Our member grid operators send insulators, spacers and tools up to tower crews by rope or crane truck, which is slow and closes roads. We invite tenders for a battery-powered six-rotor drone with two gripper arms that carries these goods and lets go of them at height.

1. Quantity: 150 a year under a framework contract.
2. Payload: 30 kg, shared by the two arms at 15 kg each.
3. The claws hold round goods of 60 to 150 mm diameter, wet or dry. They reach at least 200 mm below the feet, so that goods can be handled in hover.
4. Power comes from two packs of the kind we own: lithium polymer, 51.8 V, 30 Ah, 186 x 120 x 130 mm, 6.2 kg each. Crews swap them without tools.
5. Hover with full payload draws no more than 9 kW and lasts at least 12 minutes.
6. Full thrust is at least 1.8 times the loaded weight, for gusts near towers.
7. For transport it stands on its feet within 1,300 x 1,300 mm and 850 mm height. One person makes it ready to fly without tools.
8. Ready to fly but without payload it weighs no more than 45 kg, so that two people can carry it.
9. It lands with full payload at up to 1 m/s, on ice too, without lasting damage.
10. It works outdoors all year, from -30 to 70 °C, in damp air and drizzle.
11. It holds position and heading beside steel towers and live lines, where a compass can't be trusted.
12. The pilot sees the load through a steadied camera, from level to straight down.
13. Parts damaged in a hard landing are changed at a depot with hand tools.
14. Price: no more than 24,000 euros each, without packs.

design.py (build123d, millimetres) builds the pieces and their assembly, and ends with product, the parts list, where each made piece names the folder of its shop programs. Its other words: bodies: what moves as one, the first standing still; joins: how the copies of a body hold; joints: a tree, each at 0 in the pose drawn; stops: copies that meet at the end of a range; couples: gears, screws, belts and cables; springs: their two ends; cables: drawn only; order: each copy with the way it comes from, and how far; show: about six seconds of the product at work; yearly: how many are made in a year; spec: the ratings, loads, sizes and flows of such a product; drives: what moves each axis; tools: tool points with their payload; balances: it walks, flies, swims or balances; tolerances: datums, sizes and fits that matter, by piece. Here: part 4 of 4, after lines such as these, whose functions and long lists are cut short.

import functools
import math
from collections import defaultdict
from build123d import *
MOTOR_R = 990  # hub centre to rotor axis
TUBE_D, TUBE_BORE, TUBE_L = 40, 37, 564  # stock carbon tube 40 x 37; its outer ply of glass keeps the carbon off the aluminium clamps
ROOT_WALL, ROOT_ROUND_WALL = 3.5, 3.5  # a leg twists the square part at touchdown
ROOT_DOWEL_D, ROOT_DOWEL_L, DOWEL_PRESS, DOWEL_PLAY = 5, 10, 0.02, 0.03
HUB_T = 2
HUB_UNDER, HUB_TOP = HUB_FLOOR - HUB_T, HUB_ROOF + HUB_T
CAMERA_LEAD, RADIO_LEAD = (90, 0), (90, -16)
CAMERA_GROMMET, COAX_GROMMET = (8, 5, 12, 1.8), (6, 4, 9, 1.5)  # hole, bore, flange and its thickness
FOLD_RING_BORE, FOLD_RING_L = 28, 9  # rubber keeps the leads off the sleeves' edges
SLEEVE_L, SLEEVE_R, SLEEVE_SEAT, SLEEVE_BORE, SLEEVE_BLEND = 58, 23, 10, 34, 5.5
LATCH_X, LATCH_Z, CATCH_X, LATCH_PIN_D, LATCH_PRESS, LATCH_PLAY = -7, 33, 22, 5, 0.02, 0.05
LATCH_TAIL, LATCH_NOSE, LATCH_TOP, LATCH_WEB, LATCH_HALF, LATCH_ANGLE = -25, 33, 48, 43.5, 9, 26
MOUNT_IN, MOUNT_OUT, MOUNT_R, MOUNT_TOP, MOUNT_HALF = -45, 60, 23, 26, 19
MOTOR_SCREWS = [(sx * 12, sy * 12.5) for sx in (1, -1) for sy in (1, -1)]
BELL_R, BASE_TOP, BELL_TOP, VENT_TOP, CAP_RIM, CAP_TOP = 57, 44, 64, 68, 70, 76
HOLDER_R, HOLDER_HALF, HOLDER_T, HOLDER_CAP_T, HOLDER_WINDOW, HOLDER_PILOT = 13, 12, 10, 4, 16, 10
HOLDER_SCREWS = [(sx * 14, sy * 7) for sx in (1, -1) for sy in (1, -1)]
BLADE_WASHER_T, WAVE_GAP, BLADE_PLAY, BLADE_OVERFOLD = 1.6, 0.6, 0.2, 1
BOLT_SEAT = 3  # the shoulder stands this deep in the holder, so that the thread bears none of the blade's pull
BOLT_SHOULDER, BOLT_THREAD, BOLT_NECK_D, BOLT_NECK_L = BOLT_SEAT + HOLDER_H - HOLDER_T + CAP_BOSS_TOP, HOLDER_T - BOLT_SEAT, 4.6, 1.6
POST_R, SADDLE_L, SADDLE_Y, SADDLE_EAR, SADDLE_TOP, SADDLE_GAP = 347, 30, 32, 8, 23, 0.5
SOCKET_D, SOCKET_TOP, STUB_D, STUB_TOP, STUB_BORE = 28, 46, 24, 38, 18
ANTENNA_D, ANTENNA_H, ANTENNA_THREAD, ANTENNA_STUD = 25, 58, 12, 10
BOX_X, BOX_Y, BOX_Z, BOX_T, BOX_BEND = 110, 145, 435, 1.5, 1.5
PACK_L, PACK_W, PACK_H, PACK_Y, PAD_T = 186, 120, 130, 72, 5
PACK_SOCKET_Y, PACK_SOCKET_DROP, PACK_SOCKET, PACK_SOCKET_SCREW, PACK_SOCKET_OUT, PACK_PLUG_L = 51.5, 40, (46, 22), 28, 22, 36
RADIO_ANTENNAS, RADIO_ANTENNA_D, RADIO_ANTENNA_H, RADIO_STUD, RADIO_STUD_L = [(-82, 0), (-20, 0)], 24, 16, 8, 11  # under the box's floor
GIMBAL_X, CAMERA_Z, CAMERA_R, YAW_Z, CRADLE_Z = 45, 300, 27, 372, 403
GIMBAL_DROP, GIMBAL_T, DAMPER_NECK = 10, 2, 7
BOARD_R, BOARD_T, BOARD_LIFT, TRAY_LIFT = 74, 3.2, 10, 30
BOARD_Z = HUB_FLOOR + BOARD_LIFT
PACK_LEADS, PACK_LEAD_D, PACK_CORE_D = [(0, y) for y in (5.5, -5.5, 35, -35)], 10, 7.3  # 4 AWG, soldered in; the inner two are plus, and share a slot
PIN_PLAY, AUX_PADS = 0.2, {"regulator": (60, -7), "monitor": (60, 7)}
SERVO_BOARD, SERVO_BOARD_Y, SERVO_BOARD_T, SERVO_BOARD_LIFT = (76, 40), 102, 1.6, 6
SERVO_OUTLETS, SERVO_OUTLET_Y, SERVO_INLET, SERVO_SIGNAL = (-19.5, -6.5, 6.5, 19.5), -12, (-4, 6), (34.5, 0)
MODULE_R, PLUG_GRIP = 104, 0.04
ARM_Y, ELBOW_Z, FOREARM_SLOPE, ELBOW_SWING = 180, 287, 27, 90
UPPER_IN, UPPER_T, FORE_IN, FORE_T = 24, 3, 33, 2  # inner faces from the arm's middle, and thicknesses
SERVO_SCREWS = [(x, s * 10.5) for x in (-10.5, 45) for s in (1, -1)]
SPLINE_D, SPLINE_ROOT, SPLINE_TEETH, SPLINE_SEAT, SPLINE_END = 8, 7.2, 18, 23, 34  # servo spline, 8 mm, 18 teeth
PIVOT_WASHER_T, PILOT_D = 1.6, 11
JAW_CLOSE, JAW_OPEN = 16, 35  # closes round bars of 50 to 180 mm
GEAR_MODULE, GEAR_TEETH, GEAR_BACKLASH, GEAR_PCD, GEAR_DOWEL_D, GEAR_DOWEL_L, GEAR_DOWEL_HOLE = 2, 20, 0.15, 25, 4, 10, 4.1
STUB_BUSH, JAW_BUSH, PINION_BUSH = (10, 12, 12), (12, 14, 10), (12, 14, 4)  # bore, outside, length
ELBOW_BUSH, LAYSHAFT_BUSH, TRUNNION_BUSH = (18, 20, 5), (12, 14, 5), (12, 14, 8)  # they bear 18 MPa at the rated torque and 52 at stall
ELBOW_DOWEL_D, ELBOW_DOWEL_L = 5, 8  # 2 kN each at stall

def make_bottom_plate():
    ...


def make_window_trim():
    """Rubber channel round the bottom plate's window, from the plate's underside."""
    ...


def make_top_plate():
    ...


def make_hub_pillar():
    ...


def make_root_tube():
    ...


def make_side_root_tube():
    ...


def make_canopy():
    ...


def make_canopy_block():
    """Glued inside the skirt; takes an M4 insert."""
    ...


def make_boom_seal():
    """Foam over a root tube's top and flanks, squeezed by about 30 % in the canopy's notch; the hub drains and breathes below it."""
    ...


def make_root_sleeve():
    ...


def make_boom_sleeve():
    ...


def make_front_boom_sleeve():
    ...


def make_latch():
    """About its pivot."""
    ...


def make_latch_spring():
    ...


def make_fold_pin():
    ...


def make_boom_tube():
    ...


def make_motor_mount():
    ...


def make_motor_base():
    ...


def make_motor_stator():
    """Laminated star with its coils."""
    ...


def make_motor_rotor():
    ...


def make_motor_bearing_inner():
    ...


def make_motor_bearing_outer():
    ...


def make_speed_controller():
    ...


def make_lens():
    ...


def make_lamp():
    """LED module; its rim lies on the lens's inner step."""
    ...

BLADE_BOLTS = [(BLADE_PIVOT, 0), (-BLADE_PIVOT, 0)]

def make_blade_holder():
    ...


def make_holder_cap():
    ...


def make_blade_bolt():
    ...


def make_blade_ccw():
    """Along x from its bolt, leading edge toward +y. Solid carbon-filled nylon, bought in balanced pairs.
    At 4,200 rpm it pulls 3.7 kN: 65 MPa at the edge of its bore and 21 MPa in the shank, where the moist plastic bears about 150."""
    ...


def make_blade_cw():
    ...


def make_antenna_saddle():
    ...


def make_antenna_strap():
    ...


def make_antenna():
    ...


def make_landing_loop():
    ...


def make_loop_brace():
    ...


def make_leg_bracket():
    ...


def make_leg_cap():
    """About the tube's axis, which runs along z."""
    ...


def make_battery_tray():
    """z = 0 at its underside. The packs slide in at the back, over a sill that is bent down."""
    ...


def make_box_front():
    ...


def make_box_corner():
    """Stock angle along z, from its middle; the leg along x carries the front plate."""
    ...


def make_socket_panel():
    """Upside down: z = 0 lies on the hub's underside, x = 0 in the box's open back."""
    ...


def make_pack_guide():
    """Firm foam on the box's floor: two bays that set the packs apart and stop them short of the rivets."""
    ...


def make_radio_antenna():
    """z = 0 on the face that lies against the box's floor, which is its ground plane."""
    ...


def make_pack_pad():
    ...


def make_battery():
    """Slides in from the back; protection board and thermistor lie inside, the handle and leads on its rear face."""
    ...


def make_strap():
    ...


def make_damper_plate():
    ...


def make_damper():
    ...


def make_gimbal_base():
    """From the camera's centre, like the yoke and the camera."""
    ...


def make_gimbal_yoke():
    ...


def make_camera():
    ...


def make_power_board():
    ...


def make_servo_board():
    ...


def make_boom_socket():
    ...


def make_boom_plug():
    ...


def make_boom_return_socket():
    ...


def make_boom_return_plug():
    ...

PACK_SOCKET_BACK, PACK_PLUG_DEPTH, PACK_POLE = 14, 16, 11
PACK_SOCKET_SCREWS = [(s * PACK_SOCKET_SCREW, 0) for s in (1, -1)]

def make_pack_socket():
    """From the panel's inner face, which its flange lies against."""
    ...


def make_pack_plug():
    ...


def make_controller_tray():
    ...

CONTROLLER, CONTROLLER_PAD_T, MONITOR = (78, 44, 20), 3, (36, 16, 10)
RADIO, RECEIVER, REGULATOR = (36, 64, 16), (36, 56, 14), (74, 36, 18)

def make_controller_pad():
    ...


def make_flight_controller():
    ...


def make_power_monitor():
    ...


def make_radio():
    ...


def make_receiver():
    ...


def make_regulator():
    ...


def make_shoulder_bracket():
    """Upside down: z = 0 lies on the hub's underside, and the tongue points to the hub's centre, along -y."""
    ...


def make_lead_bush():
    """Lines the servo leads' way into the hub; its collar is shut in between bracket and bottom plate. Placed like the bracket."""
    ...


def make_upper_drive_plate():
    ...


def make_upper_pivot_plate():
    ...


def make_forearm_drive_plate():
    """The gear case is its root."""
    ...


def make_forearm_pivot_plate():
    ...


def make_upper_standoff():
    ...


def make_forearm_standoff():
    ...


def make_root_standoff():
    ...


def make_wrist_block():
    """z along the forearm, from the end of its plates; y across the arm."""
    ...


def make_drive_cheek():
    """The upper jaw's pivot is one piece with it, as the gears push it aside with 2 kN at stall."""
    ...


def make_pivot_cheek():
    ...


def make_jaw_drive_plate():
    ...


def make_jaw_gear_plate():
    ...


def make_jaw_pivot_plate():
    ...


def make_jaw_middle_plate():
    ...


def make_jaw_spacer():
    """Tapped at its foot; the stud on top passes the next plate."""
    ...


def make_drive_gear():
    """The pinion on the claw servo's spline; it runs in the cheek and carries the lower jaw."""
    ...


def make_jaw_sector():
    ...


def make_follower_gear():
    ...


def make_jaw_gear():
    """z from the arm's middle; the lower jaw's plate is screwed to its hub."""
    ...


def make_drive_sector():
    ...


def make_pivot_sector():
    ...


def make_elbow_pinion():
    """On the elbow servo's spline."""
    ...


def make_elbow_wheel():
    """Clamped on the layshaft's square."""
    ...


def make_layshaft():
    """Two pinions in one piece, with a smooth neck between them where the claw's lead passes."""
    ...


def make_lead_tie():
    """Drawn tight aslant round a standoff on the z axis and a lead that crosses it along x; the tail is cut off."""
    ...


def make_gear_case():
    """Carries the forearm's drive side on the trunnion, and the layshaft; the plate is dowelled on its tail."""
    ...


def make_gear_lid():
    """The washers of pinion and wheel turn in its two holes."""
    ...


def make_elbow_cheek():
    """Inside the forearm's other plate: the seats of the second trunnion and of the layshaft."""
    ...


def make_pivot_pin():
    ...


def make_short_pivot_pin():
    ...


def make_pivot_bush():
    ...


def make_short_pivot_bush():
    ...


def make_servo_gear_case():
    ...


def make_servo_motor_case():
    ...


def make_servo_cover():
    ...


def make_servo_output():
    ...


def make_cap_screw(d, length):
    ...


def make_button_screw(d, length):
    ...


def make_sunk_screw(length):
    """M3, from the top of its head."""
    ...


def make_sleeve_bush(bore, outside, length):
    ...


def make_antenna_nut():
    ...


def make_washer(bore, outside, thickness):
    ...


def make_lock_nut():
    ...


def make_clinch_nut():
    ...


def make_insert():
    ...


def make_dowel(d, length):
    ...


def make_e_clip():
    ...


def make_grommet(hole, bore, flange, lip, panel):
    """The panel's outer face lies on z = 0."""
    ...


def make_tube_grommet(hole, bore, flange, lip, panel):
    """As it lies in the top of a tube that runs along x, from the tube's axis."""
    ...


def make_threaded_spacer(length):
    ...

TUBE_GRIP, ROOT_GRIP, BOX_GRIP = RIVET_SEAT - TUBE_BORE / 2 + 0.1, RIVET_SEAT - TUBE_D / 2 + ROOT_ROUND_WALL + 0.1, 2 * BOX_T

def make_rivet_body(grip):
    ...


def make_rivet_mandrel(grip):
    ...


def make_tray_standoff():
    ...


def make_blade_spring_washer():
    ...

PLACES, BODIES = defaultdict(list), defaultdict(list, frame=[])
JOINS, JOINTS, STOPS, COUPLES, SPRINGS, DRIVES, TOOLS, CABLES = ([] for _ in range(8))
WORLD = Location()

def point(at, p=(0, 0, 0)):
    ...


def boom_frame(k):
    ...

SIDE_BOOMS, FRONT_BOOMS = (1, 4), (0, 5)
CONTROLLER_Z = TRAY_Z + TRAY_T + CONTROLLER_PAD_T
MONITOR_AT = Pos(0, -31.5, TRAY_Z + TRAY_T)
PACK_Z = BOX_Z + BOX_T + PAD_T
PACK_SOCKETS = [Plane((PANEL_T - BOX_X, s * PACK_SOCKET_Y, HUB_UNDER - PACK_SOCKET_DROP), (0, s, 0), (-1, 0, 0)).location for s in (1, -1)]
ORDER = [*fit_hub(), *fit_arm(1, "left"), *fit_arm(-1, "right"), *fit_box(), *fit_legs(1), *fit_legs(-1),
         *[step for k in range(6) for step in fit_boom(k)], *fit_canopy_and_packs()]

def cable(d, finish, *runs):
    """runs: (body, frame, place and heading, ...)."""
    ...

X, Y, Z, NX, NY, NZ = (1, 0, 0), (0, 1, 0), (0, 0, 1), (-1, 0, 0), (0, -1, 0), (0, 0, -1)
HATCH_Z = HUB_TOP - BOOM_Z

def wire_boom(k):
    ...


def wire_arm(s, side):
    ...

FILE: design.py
def wire_hub():
    board, port = BOARD_Z + BOARD_T, CONTROLLER_Z + 8
    for at, s, pads in zip(PACK_SOCKETS, (1, -1), (PACK_LEADS[::2], PACK_LEADS[1::2])):  # 4 AWG
        for pole, colour, pad, exit_z in zip((-PACK_POLE, PACK_POLE), ("red", "black"), pads, (82, 66)):
            y, z = s * (PACK_SOCKET_Y + pole), HUB_UNDER - PACK_SOCKET_DROP
            cable(PACK_LEAD_D, colour, ("frame", WORLD, (*pad, BOARD_Z), NZ, (*pad, z + 32), NZ, (pad[0] - 32, pad[1] + 6 * s, z), (-1, 0.4 * s, 0)), ("frame", at, (pole, 0, -PACK_SOCKET_BACK), Z))
            end, out = point(at, (pole, 0, PACK_SOCKET_OUT + PACK_PLUG_L))[0], s * PACK_Y - 21
            cable(PACK_LEAD_D, colour, ("frame", WORLD, (-PACK_L / 2, out, PACK_Z + exit_z), NX, (end, (out + y) / 2, PACK_Z + exit_z), NX,
                                        (end - (z - PACK_Z - exit_z) / 2, y, (z + PACK_Z + exit_z) / 2), Z, (end, y, z), X))
    for (x, _), t in zip(RADIO_ANTENNAS, (-1.1, 1.1)):  # the radio's two coaxial leads
        lead = (RADIO_LEAD[0], RADIO_LEAD[1] + t)
        cable(2, "black", ("frame", WORLD, (MODULE_R + 6 - RADIO[0] / 2, lead[1] + 2 * t, HUB_TOP + 9), NX, (73, lead[1], HUB_TOP - 6), NZ, (*lead, BOARD_Z), NZ, (*lead, HUB_UNDER - 10), NZ,
                           (60, 3 * t, PACK_Z + PACK_H + 12), NX, (x, 0, BOX_Z + 60), NZ, (x, 0, BOX_Z + RADIO_STUD_L), NZ))
    for e, colour in ((1, "red"), (-1, "black")):
        x, y = AUX_PADS["regulator"]
        cable(2.5, colour, ("frame", WORLD, (x - 2.5 * e, y, board), Z, (56 - 3 * e, -14, HUB_TOP), Z, (54 - 3 * e, -45, HUB_TOP + 18), NY,
                            (52 - 3 * e, -MODULE_R + 20, HUB_TOP + 12), NY, (REGULATOR[0] / 2, -MODULE_R + 3 * e, HUB_TOP + 9), NX))
        x, y = SERVO_INLET
        cable(3, colour, ("frame", WORLD, (-REGULATOR[0] / 2, -MODULE_R - 3 * e, HUB_TOP + 9), NX, (-56 - 3 * e, -MODULE_R + 24, HUB_TOP + 14), Y, (-56 - 3 * e, 70, HUB_TOP + 26), Y,
                          (x - 18, SERVO_BOARD_Y + y - 4 * e - 4, HUB_TOP + 36), X, (x + 2.5 * e, SERVO_BOARD_Y + y, HUB_TOP + SERVO_BOARD_LIFT + SERVO_BOARD_T), NZ))
    x, y = AUX_PADS["monitor"]
    m = point(MONITOR_AT)
    cable(2.5, "red", ("frame", WORLD, (x, y, board), Z, (52, 4, HUB_TOP - 4), Z, (48, -18, HUB_TOP + 8), NY, (MONITOR[0] / 2, m[1], m[2] + 7), NX))
    cable(2, "grey", ("frame", WORLD, (-MONITOR[0] / 2, m[1], m[2] + 7), NX, (-40, m[1] + 2, port - 2), NX, (-50, -20, port), Y, (-CONTROLLER[0] / 2, -10, port), X))
    cable(2.5, "grey", ("frame", WORLD, (CONTROLLER[0] / 2, 6, port + 4), X, (MODULE_R + 6 - RADIO[0] / 2, 6, HUB_TOP + 10), X))
    cable(2.5, "grey", ("frame", WORLD, (-CONTROLLER[0] / 2, 2, port), NX, (-MODULE_R - 6 + RECEIVER[0] / 2, 2, HUB_TOP + 8), NX))
    x, y = SERVO_SIGNAL
    cable(2.5, "grey", ("frame", WORLD, (28, CONTROLLER[1] / 2, port + 6), Y, (30, 80, HUB_TOP + 30), Y, (x, SERVO_BOARD_Y + y - 12, HUB_TOP + 32), Y,
                        (x, SERVO_BOARD_Y + y, HUB_TOP + SERVO_BOARD_LIFT + SERVO_BOARD_T), NZ))
    cable(3, "black", ("frame", WORLD, (MODULE_R + 6 - RADIO[0] / 2, -4, HUB_TOP + 9), NX, (76, -2, HUB_TOP - 6), NZ, (CAMERA_LEAD[0] + 1, 0, BOARD_Z), NZ, (*CAMERA_LEAD, HUB_UNDER - 10), NZ,
                       (*CAMERA_LEAD, BOX_Z - 6), NZ, (GIMBAL_X + 17, 0, CRADLE_Z + 7), NX))
    for k, s in zip(SIDE_BOOMS, (1, -1)):  # antenna leads
        cable(2.5, "black", ("frame", boom_frame(k), (POST_R, 0, SOCKET_TOP - ANTENNA_STUD), NZ, (POST_R, 0, 19), NZ, (POST_R - 16, 0, 10), NX, (130, -4, 12), NX, (90, s * 20, 13), NX,
                             (64, s * 30, HATCH_Z + 2), Z), ("frame", WORLD, (-52, s * 40, HUB_TOP + 12), (-1, -s, 0), (-MODULE_R - 6 + RECEIVER[0] / 2, s * 18, HUB_TOP + 8), NX))


for k in range(6):
    wire_boom(k)
wire_arm(1, "left")
wire_arm(-1, "right")
wire_hub()


def copies(piece, shape):
    return [at * shape for at in PLACES[piece]]


if __name__ == "__main__":
    assembly = Compound(children=[
        *copies("Bottom plate", make_bottom_plate()),  # Bottom plate
        *copies("Window trim", make_window_trim()),  # Window trim
        *copies("Top plate", make_top_plate()),  # Top plate
        *copies("Hub pillar", make_hub_pillar()),  # Hub pillar
        *copies("Root tube", make_root_tube()),  # Root tube
        *copies("Side root tube", make_side_root_tube()),  # Side root tube
        *copies("Root dowel", make_dowel(ROOT_DOWEL_D, ROOT_DOWEL_L)),  # Root dowel
        *copies("Canopy", make_canopy()),  # Canopy
        *copies("Canopy block", make_canopy_block()),  # Canopy block
        *copies("Boom seal", make_boom_seal()),  # Boom seal
        *copies("Canopy insert", make_insert()),  # Canopy insert
        *copies("Root sleeve", make_root_sleeve()),  # Root sleeve
        *copies("Boom sleeve", make_boom_sleeve()),  # Boom sleeve
        *copies("Front boom sleeve", make_front_boom_sleeve()),  # Front boom sleeve
        *copies("Fold ring", make_washer(FOLD_RING_BORE, SLEEVE_BORE - 0.1, FOLD_RING_L)),  # Fold ring
        *copies("Latch", make_latch()),  # Latch
        *copies("Latch spring", make_latch_spring()),  # Latch spring
        *copies("Fold pin", make_fold_pin()),  # Fold pin
        *copies("Fold clip", make_e_clip()),  # Fold clip
        *copies("Latch pin", make_dowel(LATCH_PIN_D, 2 * LATCH_HALF)),  # Latch pin
        *copies("Boom tube", make_boom_tube()),  # Boom tube
        *copies("Motor mount", make_motor_mount()),  # Motor mount
        *copies("Motor base", make_motor_base()),  # Motor base
        *copies("Motor stator", make_motor_stator()),  # Motor stator
        *copies("Motor rotor", make_motor_rotor()),  # Motor rotor
        *copies("Motor bearing outer ring", make_motor_bearing_outer()),  # Motor bearing outer ring
        *copies("Motor bearing inner ring", make_motor_bearing_inner()),  # Motor bearing inner ring
        *copies("Speed controller", make_speed_controller()),  # Speed controller
        *copies("Lamp lens", make_lens()),  # Lamp lens
        *copies("Lamp", make_lamp()),  # Lamp
        *copies("Blade holder", make_blade_holder()),  # Blade holder
        *copies("Holder cap", make_holder_cap()),  # Holder cap
        *copies("Blade bolt, thread lock", make_blade_bolt()),  # Blade bolt, thread lock
        *copies("Blade CCW", make_blade_ccw()),  # Blade CCW
        *copies("Blade CW", make_blade_cw()),  # Blade CW
        *copies("Blade washer", make_washer(8.4, 16, BLADE_WASHER_T)),  # Blade washer
        *copies("Wave washer", make_blade_spring_washer()),  # Wave washer
        *copies("Antenna saddle", make_antenna_saddle()),  # Antenna saddle
        *copies("Antenna strap", make_antenna_strap()),  # Antenna strap
        *copies("Antenna", make_antenna()),  # Antenna
        *copies("Landing loop", make_landing_loop()),  # Landing loop
        *copies("Loop brace", make_loop_brace()),  # Loop brace
        *copies("Leg bracket", make_leg_bracket()),  # Leg bracket
        *copies("Leg cap", make_leg_cap()),  # Leg cap
        *copies("Battery tray", make_battery_tray()),  # Battery tray
        *copies("Box front", make_box_front()),  # Box front
        *copies("Box corner", make_box_corner()),  # Box corner
        *copies("Socket panel", make_socket_panel()),  # Socket panel
        *copies("Pack guide", make_pack_guide()),  # Pack guide
        *copies("Radio antenna", make_radio_antenna()),  # Radio antenna
        *copies("Antenna nut", make_antenna_nut()),  # Antenna nut
        *copies("Pack pad", make_pack_pad()),  # Pack pad
        *copies("Battery", make_battery()),  # Battery
        *copies("Battery strap", make_strap()),  # Battery strap
        *copies("Damper plate", make_damper_plate()),  # Damper plate
        *copies("Camera damper", make_damper()),  # Camera damper
        *copies("Gimbal base", make_gimbal_base()),  # Gimbal base
        *copies("Gimbal yoke", make_gimbal_yoke()),  # Gimbal yoke
        *copies("Camera", make_camera()),  # Camera
        *copies("Power board", make_power_board()),  # Power board
        *copies("Servo board", make_servo_board()),  # Servo board
        *copies("Boom socket", make_boom_socket()),  # Boom socket
        *copies("Boom plug", make_boom_plug()),  # Boom plug
        *copies("Boom return socket", make_boom_return_socket()),  # Boom return socket
        *copies("Boom return plug", make_boom_return_plug()),  # Boom return plug
        *copies("Pack socket", make_pack_socket()),  # Pack socket
        *copies("Pack plug", make_pack_plug()),  # Pack plug
        *copies("Controller tray", make_controller_tray()),  # Controller tray
        *copies("Controller pad", make_controller_pad()),  # Controller pad
        *copies("Flight controller", make_flight_controller()),  # Flight controller
        *copies("Power monitor", make_power_monitor()),  # Power monitor
        *copies("Radio", make_radio()),  # Radio
        *copies("RTK receiver", make_receiver()),  # RTK receiver
        *copies("Servo regulator", make_regulator()),  # Servo regulator
        *copies("Shoulder bracket", make_shoulder_bracket()),  # Shoulder bracket
        *copies("Lead bush", make_lead_bush()),  # Lead bush
        *copies("Upper drive plate", make_upper_drive_plate()),  # Upper drive plate
        *copies("Upper pivot plate", make_upper_pivot_plate()),  # Upper pivot plate
        *copies("Upper standoff", make_upper_standoff()),  # Upper standoff
        *copies("Forearm drive plate", make_forearm_drive_plate()),  # Forearm drive plate
        *copies("Forearm pivot plate", make_forearm_pivot_plate()),  # Forearm pivot plate
        *copies("Forearm standoff", make_forearm_standoff()),  # Forearm standoff
        *copies("Root standoff", make_root_standoff()),  # Root standoff
        *copies("Lead tie", make_lead_tie()),  # Lead tie
        *copies("Drive sector", make_drive_sector()),  # Drive sector
        *copies("Pivot sector", make_pivot_sector()),  # Pivot sector
        *copies("Elbow pinion", make_elbow_pinion()),  # Elbow pinion
        *copies("Elbow wheel", make_elbow_wheel()),  # Elbow wheel
        *copies("Layshaft", make_layshaft()),  # Layshaft
        *copies("Gear case", make_gear_case()),  # Gear case
        *copies("Gear lid", make_gear_lid()),  # Gear lid
        *copies("Elbow cheek", make_elbow_cheek()),  # Elbow cheek
        *copies("Elbow dowel", make_dowel(ELBOW_DOWEL_D, ELBOW_DOWEL_L)),  # Elbow dowel
        *copies("Elbow bush", make_sleeve_bush(*ELBOW_BUSH)),  # Elbow bush
        *copies("Layshaft bush", make_sleeve_bush(*LAYSHAFT_BUSH)),  # Layshaft bush
        *copies("Trunnion bush", make_sleeve_bush(*TRUNNION_BUSH)),  # Trunnion bush
        *copies("Wrist block", make_wrist_block()),  # Wrist block
        *copies("Drive cheek", make_drive_cheek()),  # Drive cheek
        *copies("Pivot cheek", make_pivot_cheek()),  # Pivot cheek
        *copies("Jaw drive plate", make_jaw_drive_plate()),  # Jaw drive plate
        *copies("Jaw gear plate", make_jaw_gear_plate()),  # Jaw gear plate
        *copies("Jaw pivot plate", make_jaw_pivot_plate()),  # Jaw pivot plate
        *copies("Jaw middle plate", make_jaw_middle_plate()),  # Jaw middle plate
        *copies("Jaw spacer", make_jaw_spacer()),  # Jaw spacer
        *copies("Drive gear", make_drive_gear()),  # Drive gear
        *copies("Follower gear", make_follower_gear()),  # Follower gear
        *copies("Jaw sector", make_jaw_sector()),  # Jaw sector
        *copies("Jaw gear", make_jaw_gear()),  # Jaw gear
        *copies("Gear dowel", make_dowel(GEAR_DOWEL_D, GEAR_DOWEL_L)),  # Gear dowel
        *copies("Sector bush", make_sleeve_bush(*STUB_BUSH)),  # Sector bush
        *copies("Jaw bush", make_sleeve_bush(*JAW_BUSH)),  # Jaw bush
        *copies("Pinion bush", make_sleeve_bush(*PINION_BUSH)),  # Pinion bush
        *copies("Pivot pin", make_pivot_pin()),  # Pivot pin
        *copies("Short pivot pin", make_short_pivot_pin()),  # Short pivot pin
        *copies("Pivot bush", make_pivot_bush()),  # Pivot bush
        *copies("Short pivot bush", make_short_pivot_bush()),  # Short pivot bush
        *copies("Elbow servo gear case", make_servo_gear_case()),  # Elbow servo gear case
        *copies("Elbow servo motor case", make_servo_motor_case()),  # Elbow servo motor case
        *copies("Elbow servo cover", make_servo_cover()),  # Elbow servo cover
        *copies("Elbow servo output", make_servo_output()),  # Elbow servo output
        *copies("Claw servo gear case", make_servo_gear_case()),  # Claw servo gear case
        *copies("Claw servo motor case", make_servo_motor_case()),  # Claw servo motor case
        *copies("Claw servo cover", make_servo_cover()),  # Claw servo cover
        *copies("Claw servo output", make_servo_output()),  # Claw servo output
        *copies("Hub screw, thread lock", make_cap_screw(4, 10)),  # Hub screw, thread lock
        *copies("Long hub screw, thread lock", make_cap_screw(4, 16)),  # Long hub screw, thread lock
        *copies("Pinch screw, thread lock", make_cap_screw(4, 18)),  # Pinch screw, thread lock
        *copies("Clamp screw, thread lock", make_cap_screw(4, 16)),  # Clamp screw, thread lock
        *copies("Leg through screw, thread lock", make_cap_screw(4, 30)),  # Leg through screw, thread lock
        *copies("Bracket screw, thread lock", make_button_screw(4, 12)),  # Bracket screw, thread lock
        *copies("Pivot screw, thread lock", make_button_screw(4, 10)),  # Pivot screw, thread lock
        *copies("Pinion screw, thread lock", make_button_screw(4, 20)),  # Pinion screw, thread lock
        *copies("Elbow screw, thread lock", make_button_screw(4, 12)),  # Elbow screw, thread lock
        *copies("Root screw, thread lock", make_button_screw(3, 12)),  # Root screw, thread lock
        *copies("Case screw, thread lock", make_sunk_screw(10)),  # Case screw, thread lock
        *copies("Gear screw, thread lock", make_button_screw(3, 10)),  # Gear screw, thread lock

        *copies("Cheek screw, thread lock", make_sunk_screw(8)),  # Cheek screw, thread lock
        *copies("Canopy screw, nylon patch", make_button_screw(4, 8)),  # Canopy screw, nylon patch
        *copies("Holder screw, thread lock", make_cap_screw(3, 35)),  # Holder screw, thread lock
        *copies("Saddle screw, thread lock", make_cap_screw(3, 16)),  # Saddle screw, thread lock
        *copies("Board screw", make_cap_screw(3, 16)),  # Board screw
        *copies("Link screw, thread lock", make_button_screw(3, 8)),  # Link screw, thread lock
        *copies("Short screw, thread lock", make_button_screw(3, 6)),  # Short screw, thread lock
        *copies("Lens screw, nylon patch", make_button_screw(3, 6)),  # Lens screw, nylon patch
        *copies("Hub grommet", make_grommet(*CAMERA_GROMMET, HUB_T)),  # Hub grommet
        *copies("Box grommet", make_grommet(*CAMERA_GROMMET, BOX_T)),  # Box grommet
        *copies("Pod screw, nylon patch", make_button_screw(3, 6)),  # Pod screw, nylon patch
        *copies("Antenna grommet", make_tube_grommet(*COAX_GROMMET, ROOT_ROUND_WALL)),  # Antenna grommet
        *copies("Lock nut", make_lock_nut()),  # Lock nut
        *copies("Clinch nut", make_clinch_nut()),  # Clinch nut
        *copies("Pivot washer", make_washer(4.3, 12, PIVOT_WASHER_T)),  # Pivot washer
        *copies("Root rivet", make_rivet_body(ROOT_GRIP)),  # Root rivet
        *copies("Root rivet mandrel", make_rivet_mandrel(ROOT_GRIP)),  # Root rivet mandrel
        *copies("Tube rivet", make_rivet_body(TUBE_GRIP)),  # Tube rivet
        *copies("Tube rivet mandrel", make_rivet_mandrel(TUBE_GRIP)),  # Tube rivet mandrel
        *copies("Box rivet", make_rivet_body(BOX_GRIP)),  # Box rivet
        *copies("Box rivet mandrel", make_rivet_mandrel(BOX_GRIP)),  # Box rivet mandrel
        *copies("Board spacer", make_threaded_spacer(BOARD_LIFT)),  # Board spacer
        *copies("Camera spacer", make_threaded_spacer(GIMBAL_DROP)),  # Camera spacer
        *copies("Servo board spacer", make_washer(3.2, 6, SERVO_BOARD_LIFT)),  # Servo board spacer
        *copies("Tray standoff", make_tray_standoff()),  # Tray standoff
    ])


def made(folder, material, finish, **more):
    return {"folder": folder, "material": material, "finish": finish, **more}


def bought(name, finish, material, grams, **more):
    return {"bought": name, "finish": finish, "material": material, "grams": grams, **more}


def thread(d, start, end, male=False, pitch=None):
    return {"male": male, "d": d, "pitch": pitch or {3: 0.5, 4: 0.7, 6: 1, 8: 1.25}[d], "from": list(start), "to": list(end)}


def servo(kind, name, grams):
    bosses = lambda s: [thread(3, (x, y, s * UPPER_IN), (x, y, s * (UPPER_IN - 7))) for x, y in SERVO_SCREWS]
    return {f"{kind} servo gear case": bought(name, BLACK, "aluminium", 0.3 * grams, threads=bosses(1)),
            f"{kind} servo motor case": bought(name, "#c2264f anodised", "aluminium", 0.5 * grams),
            f"{kind} servo cover": bought(name, BLACK, "aluminium", 0.15 * grams, threads=bosses(-1)),
            f"{kind} servo output": bought(name, "steel", "stainless steel", 0.05 * grams, threads=[thread(4, (0, 0, SPLINE_END), (0, 0, SPLINE_SEAT))])}


BLACK, PLATE, STEEL = "black anodised", "#1c1c1e anodised", "stainless steel"
AL6, AL7, AL5, SS = "aluminium 6061-T6", "aluminium 7075-T6", "aluminium 5052-H32", "stainless steel 303"
PIN_STEEL = "stainless steel 420"  # bar bought quenched and tempered, yield 600 MPa
POD = "brushless outrunner motor 10018, 100 KV, with sensorless speed controller 14S 120 A that reports its current"
BLADES_SOLD = "folding propeller blade for a 36 inch rotor, {}, 8 mm bore, solid carbon-filled nylon, sold in balanced pairs"
SLEEVE_BUSH = "plain sleeve bush {} x {} x {}, moulded bearing plastic"
GEAR_STEEL = "case-hardening steel 16MnCr5"
GIMBAL = "two-axis camera gimbal with brushless motors and magnetic encoders, 12 V 4 W"
GROMMET = "rubber grommet for a {0} mm hole, {0} x {1}, {2:g} mm panel"
SERVO = "robot servo 65 x 30 x 48, brushless, steel gears, magnetic encoder, 7.4 V 6 A, 14.7 N m"  # the strongest kind of this size
RIVET = "blind rivet 3.2 x {}, dome, {}, grip {}"
ROTORS = {f"rotor {k + 1}": 1 for k in range(6)}
BLADES = [f"blade {k + 1}{end}" for k in range(6) for end in "ab"]
both = lambda joint, value: {f"{side} {joint}": value for side in ("left", "right")}

product = {
    "name": "Heavy-lift hexacopter drone with two gripper arms",
    "yearly": 150,
    "pieces": {
        "Bottom plate": made("bottom_plate", AL7, PLATE),
        "Window trim": bought("rubber edge channel for a 2 mm panel, 220 long", "black rubber", "rubber EPDM", 6, flexible=True),
        "Top plate": made("top_plate", AL7, PLATE),
        "Hub pillar": made("hub_pillar", AL6, "red anodised"),
        "Root tube": made("root_tube", "aluminium A356", "#1c1c1e paint"),
        "Side root tube": made("side_root_tube", "aluminium A356", "#1c1c1e paint"),
        "Root dowel": {"bought": "ISO2338 5x10", "finish": STEEL},
        "Canopy": made("canopy", "ASA", "black plastic"),
        "Canopy block": made("canopy_block", "ASA", "black plastic"),
        "Boom seal": made("boom_seal", "foam", "black rubber"),
        "Canopy insert": {"bought": "INSERT M4x6"},
        "Root sleeve": made("root_sleeve", AL6, BLACK),
        "Boom sleeve": made("boom_sleeve", AL6, BLACK),
        "Front boom sleeve": made("front_boom_sleeve", AL6, BLACK),
        "Fold ring": bought("rubber ring 34 x 28 x 9, cut from tube", "black rubber", "rubber EPDM", 3),
        "Latch": made("latch", AL6, BLACK),
        "Latch spring": made("latch_spring", "stainless steel 304", STEEL),
        "Fold pin": made("fold_pin", PIN_STEEL, STEEL),
        "Fold clip": {"bought": "DIN6799 5", "finish": STEEL},
        "Latch pin": {"bought": "ISO2338 5x18", "finish": STEEL},
        "Boom tube": bought(f"carbon fibre tube 40 x 37 with a glass outer ply, sanded to 40 h10, cut to {TUBE_L}", "#1c1c1e plastic", "carbon fibre", 160),
        "Motor mount": made("motor_mount", AL6, BLACK),
        "Motor base": bought(POD, BLACK, "aluminium", 150, threads=[thread(4, (x, y, MOUNT_TOP), (x, y, MOUNT_TOP + 9)) for x, y in MOTOR_SCREWS]),
        "Motor stator": bought(POD, "copper", "copper on silicon steel", 390),
        "Motor rotor": bought(POD, BLACK, "aluminium and steel", 260, threads=[thread(3, (x, y, CAP_TOP), (x, y, CAP_TOP - 9)) for x, y in HOLDER_SCREWS]),
        "Motor bearing outer ring": bought(POD, "steel", "stainless steel", 11),
        "Motor bearing inner ring": bought(POD, "steel", "stainless steel", 5),
        "Speed controller": bought(POD, BLACK, "aluminium", 200),
        "Lamp lens": made("lens", "PC", "clear"),
        "Lamp": bought("LED lamp module 12 V 1 W, 34 across", "white plastic", "aluminium", 6),
        "Blade holder": made("blade_holder", AL7, BLACK, threads=[thread(6, (x, y, 0), (x, y, HOLDER_T - BOLT_SEAT)) for x, y in BLADE_BOLTS]),
        "Holder cap": made("holder_cap", AL7, BLACK),
        "Blade bolt, thread lock": made("blade_bolt", PIN_STEEL, STEEL, threads=[thread(6, (0, 0, -BOLT_SHOULDER - BOLT_NECK_L), (0, 0, -BOLT_SHOULDER - BOLT_THREAD), True)]),
        "Blade CCW": bought(BLADES_SOLD.format("anticlockwise"), "#2e2c2b plastic", "carbon-filled nylon", 100),
        "Blade CW": bought(BLADES_SOLD.format("clockwise"), "#2e2c2b plastic", "carbon-filled nylon", 100),
        "Blade washer": {"bought": "NYLON M8", "finish": "black plastic"},
        "Wave washer": bought("wave spring washer 8 x 14 x 0.15, for 8 mm shaft, 25 N", "bright steel", "spring steel", 0.119, flexible=True),
        "Antenna saddle": made("antenna_saddle", AL6, BLACK),
        "Antenna strap": made("antenna_strap", AL6, BLACK),
        "Antenna": bought("helical RTK antenna 25 x 58, M12 x 1 stud", "black plastic", "ASA", 22, threads=[thread(ANTENNA_THREAD, (0, 0, 0), (0, 0, -ANTENNA_STUD), True, 1)]),
        "Landing loop": made("landing_loop", AL6, "black paint"),
        "Loop brace": made("loop_brace", AL6, "black paint"),
        "Leg bracket": made("leg_bracket", AL6, BLACK),
        "Leg cap": made("leg_cap", AL6, BLACK),
        "Battery tray": made("battery_tray", AL5, PLATE),
        "Box front": made("box_front", AL5, PLATE),
        "Box corner": made("box_corner", "aluminium 6063-T6", PLATE),
        "Socket panel": made("socket_panel", AL5, PLATE),
        "Pack guide": made("pack_guide", "foam", "black rubber"),
        "Radio antenna": bought("2.4 GHz low-profile antenna 24 x 16, M8 stud, with coaxial lead", "black plastic", "ASA", 14, threads=[thread(RADIO_STUD, (0, 0, 0), (0, 0, -RADIO_STUD_L), True)]),
        "Antenna nut": {"bought": "ISO4032 M8", "finish": STEEL},
        "Pack pad": made("pack_pad", "foam", "black rubber"),
        "Battery": bought("lithium polymer battery 14S 51.8 V 30 Ah, with protection board, thermistor and handle", "#202020 plastic", "lithium polymer", 6200),
        "Battery strap": bought("hook-and-loop battery strap 25 x 750", "black fabric", "fabric", 18),
        "Damper plate": made("damper_plate", AL7, PLATE),
        "Camera damper": bought("gimbal damping ball 15 x 18", "black rubber", "silicone", 2),
        "Gimbal base": bought(GIMBAL, BLACK, "aluminium", 90),
        "Gimbal yoke": bought(GIMBAL, BLACK, "aluminium", 110),
        "Camera": bought(GIMBAL, "black plastic", "PC", 95),
        "Power board": made("power_board", "FR4", "green"),
        "Servo board": made("servo_board", "FR4", "green"),
        "Boom socket": bought("sleeved 7 mm bullet socket for boards, 150 A", "red plastic", "PA6", 5),
        "Boom plug": bought("right-angle 7 mm bullet plug, 150 A", "red plastic", "PA6", 7),
        "Boom return socket": bought("sleeved 6 mm bullet socket for boards, 120 A", "black plastic", "PA6", 5),
        "Boom return plug": bought("right-angle 6 mm bullet plug, 120 A", "black plastic", "PA6", 6),
        "Pack socket": bought("anti-spark panel socket with two 12 mm contacts, 300 A", "black plastic", "PA6", 60, threads=[thread(3, (x, y, 0), (x, y, -6)) for x, y in PACK_SOCKET_SCREWS]),
        "Pack plug": bought("anti-spark cable plug with two 12 mm contacts, 300 A", "black plastic", "PA6", 65),
        "Controller tray": made("controller_tray", AL7, PLATE),
        "Controller pad": made("controller_pad", "foam", "grey rubber"),
        "Flight controller": bought("flight controller with gyros, compass and barometer, 5 V 3 W", "dark grey anodised", "aluminium", 85),
        "Power monitor": bought("power monitor 14S, with 5 V 3 A and 12 V 2 A outputs", "black plastic", "PC", 15),
        "Radio": bought("2.4 GHz control and video radio, 12 V 4 W", "dark grey anodised", "aluminium", 70),
        "RTK receiver": bought("two-antenna RTK receiver, 5 V 1 W", "black plastic", "PC", 35),
        "Servo regulator": bought("step-down regulator 14S to 7.4 V, 25 A continuous", "blue anodised", "aluminium", 95),
        "Shoulder bracket": made("shoulder_bracket", AL6, BLACK),
        "Lead bush": made("lead_bush", "acetal (POM)", "black plastic"),
        "Upper drive plate": made("upper_drive_plate", AL7, PLATE),
        "Upper pivot plate": made("upper_pivot_plate", AL7, PLATE),
        "Upper standoff": made("upper_standoff", AL6, BLACK),
        "Forearm drive plate": made("forearm_drive_plate", AL7, PLATE),
        "Forearm pivot plate": made("forearm_pivot_plate", AL7, PLATE),
        "Forearm standoff": made("forearm_standoff", AL6, BLACK),
        "Root standoff": made("root_standoff", AL6, BLACK),
        "Lead tie": bought("cable tie 2.5 x 100, weatherproof nylon, 80 N", "black plastic", "PA6", 0.15, flexible=True),
        "Drive sector": made("drive_sector", GEAR_STEEL, "blackened steel"),
        "Pivot sector": made("pivot_sector", GEAR_STEEL, "blackened steel"),
        "Elbow pinion": made("elbow_pinion", GEAR_STEEL, "blackened steel"),
        "Elbow wheel": made("elbow_wheel", GEAR_STEEL, "blackened steel"),
        "Layshaft": made("layshaft", GEAR_STEEL, "blackened steel"),
        "Gear case": made("gear_case", AL7, PLATE),
        "Gear lid": made("gear_lid", AL7, PLATE),
        "Elbow cheek": made("elbow_cheek", AL7, PLATE),
        "Elbow dowel": {"bought": "ISO2338 5x8", "finish": "blackened steel"},
        "Elbow bush": bought(SLEEVE_BUSH.format(*ELBOW_BUSH), "dark grey plastic", "bearing plastic", 0.45),
        "Layshaft bush": bought(SLEEVE_BUSH.format(*LAYSHAFT_BUSH), "dark grey plastic", "bearing plastic", 0.3),
        "Trunnion bush": bought(SLEEVE_BUSH.format(*TRUNNION_BUSH), "dark grey plastic", "bearing plastic", 0.5),
        "Wrist block": made("wrist_block", AL6, BLACK),
        "Drive cheek": made("drive_cheek", AL7, PLATE),
        "Pivot cheek": made("pivot_cheek", AL7, PLATE),
        "Jaw drive plate": made("jaw_drive_plate", AL7, PLATE),
        "Jaw gear plate": made("jaw_gear_plate", AL7, PLATE),
        "Jaw pivot plate": made("jaw_pivot_plate", AL7, PLATE),
        "Jaw middle plate": made("jaw_middle_plate", AL7, PLATE),
        "Jaw spacer": made("jaw_spacer", AL7, BLACK),
        "Drive gear": made("drive_gear", GEAR_STEEL, "blackened steel"),
        "Follower gear": made("follower_gear", GEAR_STEEL, "blackened steel"),
        "Jaw sector": made("jaw_sector", GEAR_STEEL, "blackened steel"),
        "Jaw gear": made("jaw_gear", GEAR_STEEL, "blackened steel"),
        "Gear dowel": {"bought": "ISO2338 4x10", "finish": STEEL},
        "Sector bush": bought(SLEEVE_BUSH.format(*STUB_BUSH), "dark grey plastic", "bearing plastic", 0.6),
        "Jaw bush": bought(SLEEVE_BUSH.format(*JAW_BUSH), "dark grey plastic", "bearing plastic", 0.6),
        "Pinion bush": bought(SLEEVE_BUSH.format(*PINION_BUSH), "dark grey plastic", "bearing plastic", 0.25),
        "Pivot pin": made("pivot_pin", SS, STEEL),
        "Short pivot pin": made("short_pivot_pin", SS, STEEL),
        "Pivot bush": made("pivot_bush", "acetal (POM)", "black plastic"),
        "Short pivot bush": made("short_pivot_bush", "acetal (POM)", "black plastic"),
        "Hub screw, thread lock": {"bought": "ISO4762 M4x10", "finish": "blackened steel"},
        "Long hub screw, thread lock": {"bought": "ISO4762 M4x16", "finish": "blackened steel"},
        "Pinch screw, thread lock": {"bought": "ISO4762 M4x18", "finish": STEEL},
        "Clamp screw, thread lock": {"bought": "ISO4762 M4x16", "finish": STEEL},
        "Leg through screw, thread lock": {"bought": "ISO4762 M4x30", "finish": STEEL},
        "Bracket screw, thread lock": {"bought": "ISO7380 M4x12", "finish": "blackened steel"},  # class 10.9 in black zinc flake: it holds the leg's cradle up at touchdown
        "Pivot screw, thread lock": {"bought": "ISO7380 M4x10", "finish": STEEL},
        "Pinion screw, thread lock": {"bought": "ISO7380 M4x20", "finish": STEEL},
        "Elbow screw, thread lock": {"bought": "ISO7380 M4x12", "finish": STEEL},
        "Root screw, thread lock": {"bought": "ISO7380 M3x12", "finish": "blackened steel"},
        "Case screw, thread lock": {"bought": "ISO10642 M3x10", "finish": "blackened steel"},
        "Gear screw, thread lock": {"bought": "ISO7380 M3x10", "finish": "blackened steel"},
        "Cheek screw, thread lock": {"bought": "ISO10642 M3x8", "finish": "blackened steel"},
        "Canopy screw, nylon patch": {"bought": "ISO7380 M4x8", "finish": STEEL},
        "Holder screw, thread lock": {"bought": "ISO4762 M3x35", "finish": "blackened steel"},
        "Saddle screw, thread lock": {"bought": "ISO4762 M3x16", "finish": STEEL},
        "Board screw": {"bought": "ISO4762 M3x16", "finish": STEEL},
        "Link screw, thread lock": {"bought": "ISO7380 M3x8", "finish": "blackened steel"},
        "Short screw, thread lock": {"bought": "ISO7380 M3x6", "finish": STEEL},
        "Lens screw, nylon patch": {"bought": "ISO7380 M3x6", "finish": "blackened steel"},
        "Hub grommet": bought(GROMMET.format(*CAMERA_GROMMET[:2], HUB_T), "black rubber", "rubber", 0.4, flexible=True),
        "Box grommet": bought(GROMMET.format(*CAMERA_GROMMET[:2], BOX_T), "black rubber", "rubber", 0.4, flexible=True),
        "Pod screw, nylon patch": {"bought": "ISO7380 M3x6", "finish": STEEL},
        "Antenna grommet": bought(GROMMET.format(*COAX_GROMMET[:2], ROOT_ROUND_WALL), "black rubber", "rubber", 0.2, flexible=True),
        "Lock nut": {"bought": "ISO10511 M3", "finish": "blackened steel"},
        "Clinch nut": {"bought": "CLINCH M4", "finish": STEEL},
        "Pivot washer": bought("thick washer DIN 7349 M4, 12 x 1.6, stainless", STEEL, "stainless steel", 1.2),
        "Root rivet": bought(RIVET.format(10, "stainless A2", "5 to 6.5"), STEEL, "stainless steel", 0.6, set=True),
        "Root rivet mandrel": bought(RIVET.format(10, "stainless A2", "5 to 6.5"), STEEL, "stainless steel", 0.25, set=True),
        "Tube rivet": bought(RIVET.format(8, "stainless A2", "3.5 to 5"), STEEL, "stainless steel", 0.5, set=True),
        "Tube rivet mandrel": bought(RIVET.format(8, "stainless A2", "3.5 to 5"), STEEL, "stainless steel", 0.22, set=True),
        "Box rivet": bought(RIVET.format(6, "aluminium", "1.5 to 3.5"), BLACK, "aluminium AlMg3.5", 0.16, set=True),
        "Box rivet mandrel": bought(RIVET.format(6, "aluminium", "1.5 to 3.5"), "zinc steel", "mild steel", 0.18, set=True),
        "Board spacer": bought("aluminium round spacer M3 x 10, threaded, outside 6", "aluminium", "aluminium", 0.6, threads=[thread(3, (0, 0, 0), (0, 0, BOARD_LIFT))]),
        "Camera spacer": bought("aluminium round spacer M3 x 10, threaded, outside 6", "red anodised", "aluminium", 0.6, threads=[thread(3, (0, 0, 0), (0, 0, GIMBAL_DROP))]),
        "Servo board spacer": bought("aluminium round spacer M3 x 6, plain, outside 6", "aluminium", "aluminium", 0.3),
        "Tray standoff": bought("male-female hexagon standoff M3 x 30 + 6, 5.5 across flats, brass", "brass", "brass", 6.5, threads=[thread(3, (0, 0, -0.75), (0, 0, -6), True), thread(3, (0, 0, TRAY_LIFT), (0, 0, TRAY_LIFT - 6))]),
        **servo("Elbow", SERVO + ", 6-turn version with absolute position", 175),
        **servo("Claw", SERVO, 175),
    },
    "bodies": dict(BODIES),
    "joins": JOINS,
    "joints": JOINTS,
    "stops": STOPS,
    "couples": COUPLES,
    "springs": SPRINGS,
    "drives": DRIVES,
    "tools": TOOLS,
    "balances": True,
    "tolerances": {"together": [[tube, plate] for tube in ("Root tube", "Side root tube") for plate in ("Bottom plate", "Top plate")]
                   + [["Gear case", "Forearm drive plate"], ["Elbow cheek", "Forearm pivot plate"]]},
    # 51.8 V: two 14-cell packs of 30 Ah in parallel, each with its own protection, by 4 AWG leads and a 300 A plug in the box's open back
    #   to the power board, which is laid out for 600 A. 170 A in hover with 30 kg (one pack alone bears that), 400 A for seconds at 1.8 times
    #   that weight, 600 A at full throttle.
    #   Each rotor: its pod's speed controller, by two bullet plugs of 150 and 120 A and two 10 AWG leads; 105 N at 2,750 rpm and 28 A,
    #   190 N at 3,700 rpm and 68 A, 245 N at 4,200 rpm and 100 A at most. The grey lead brings the flight controller's command and takes back
    #   the rotor's current; the three phases lie inside the pod. As on such aircraft, no fuse lies in a rotor's feed.
    #   Each lamp: 12 V, 0.1 A from its speed controller, white lead.
    # 7.4 V, 25 A (24 A with all four servos stalled): servo regulator, fused on the power board, to the servo board; each servo by its own fuse
    #   and three-core lead.
    # 5 V, 3 A and 12 V, 2 A: power monitor, fused on the power board, to the flight controller, and on to receiver, radio and gimbal.
    #   It reads the packs' voltage. Both fuses on the power board break 1,500 A of direct current.
    # Aerials: two RTK antennas on the side booms to the receiver; two 2.4 GHz antennas under the box to the radio.
    # Stop: the disarm command stops the rotors; pulling the two pack plugs cuts every drive. There are no brakes.
    # A grey, white or thin black lead holds all the cores of its unit, and an antenna's is coaxial; the small plugs aren't drawn
    "cables": CABLES,
    "order": ORDER,
    "show": [
        {"move": {**{blade: 90 for blade in BLADES}, **both("elbow", FOREARM_SLOPE)}, "seconds": 1.2},
        {"light": True, "move": {**{rotor: 540 for rotor in ROTORS}, **both("claw", JAW_OPEN), "camera pitch": 45, "camera yaw": 30}, "seconds": 1.2, "steady": True},
        {"move": {**{rotor: 1080 for rotor in ROTORS}, **both("elbow", 10), "camera yaw": -30}, "seconds": 1.2, "steady": True},
        {"move": {**{rotor: 1620 for rotor in ROTORS}, **both("claw", -JAW_CLOSE), "camera yaw": 0}, "seconds": 1.2, "steady": True},
        {"move": {**{rotor: 2160 for rotor in ROTORS}, **both("elbow", FOREARM_SLOPE), "camera pitch": 10}, "seconds": 1.2, "steady": True},
    ],
    "spec": {"grams": 34600, "volts": 51.8, "watts": 9000, "use": "outdoor", "celsius": [-30, 70], "rpm": 3000,
             "loads": [{"on": "Motor base-1", "newtons": 245, "way": [0, 0, 1], "at": point(boom_frame(0), (MOTOR_R, 0, BASE_TOP))}]},
}
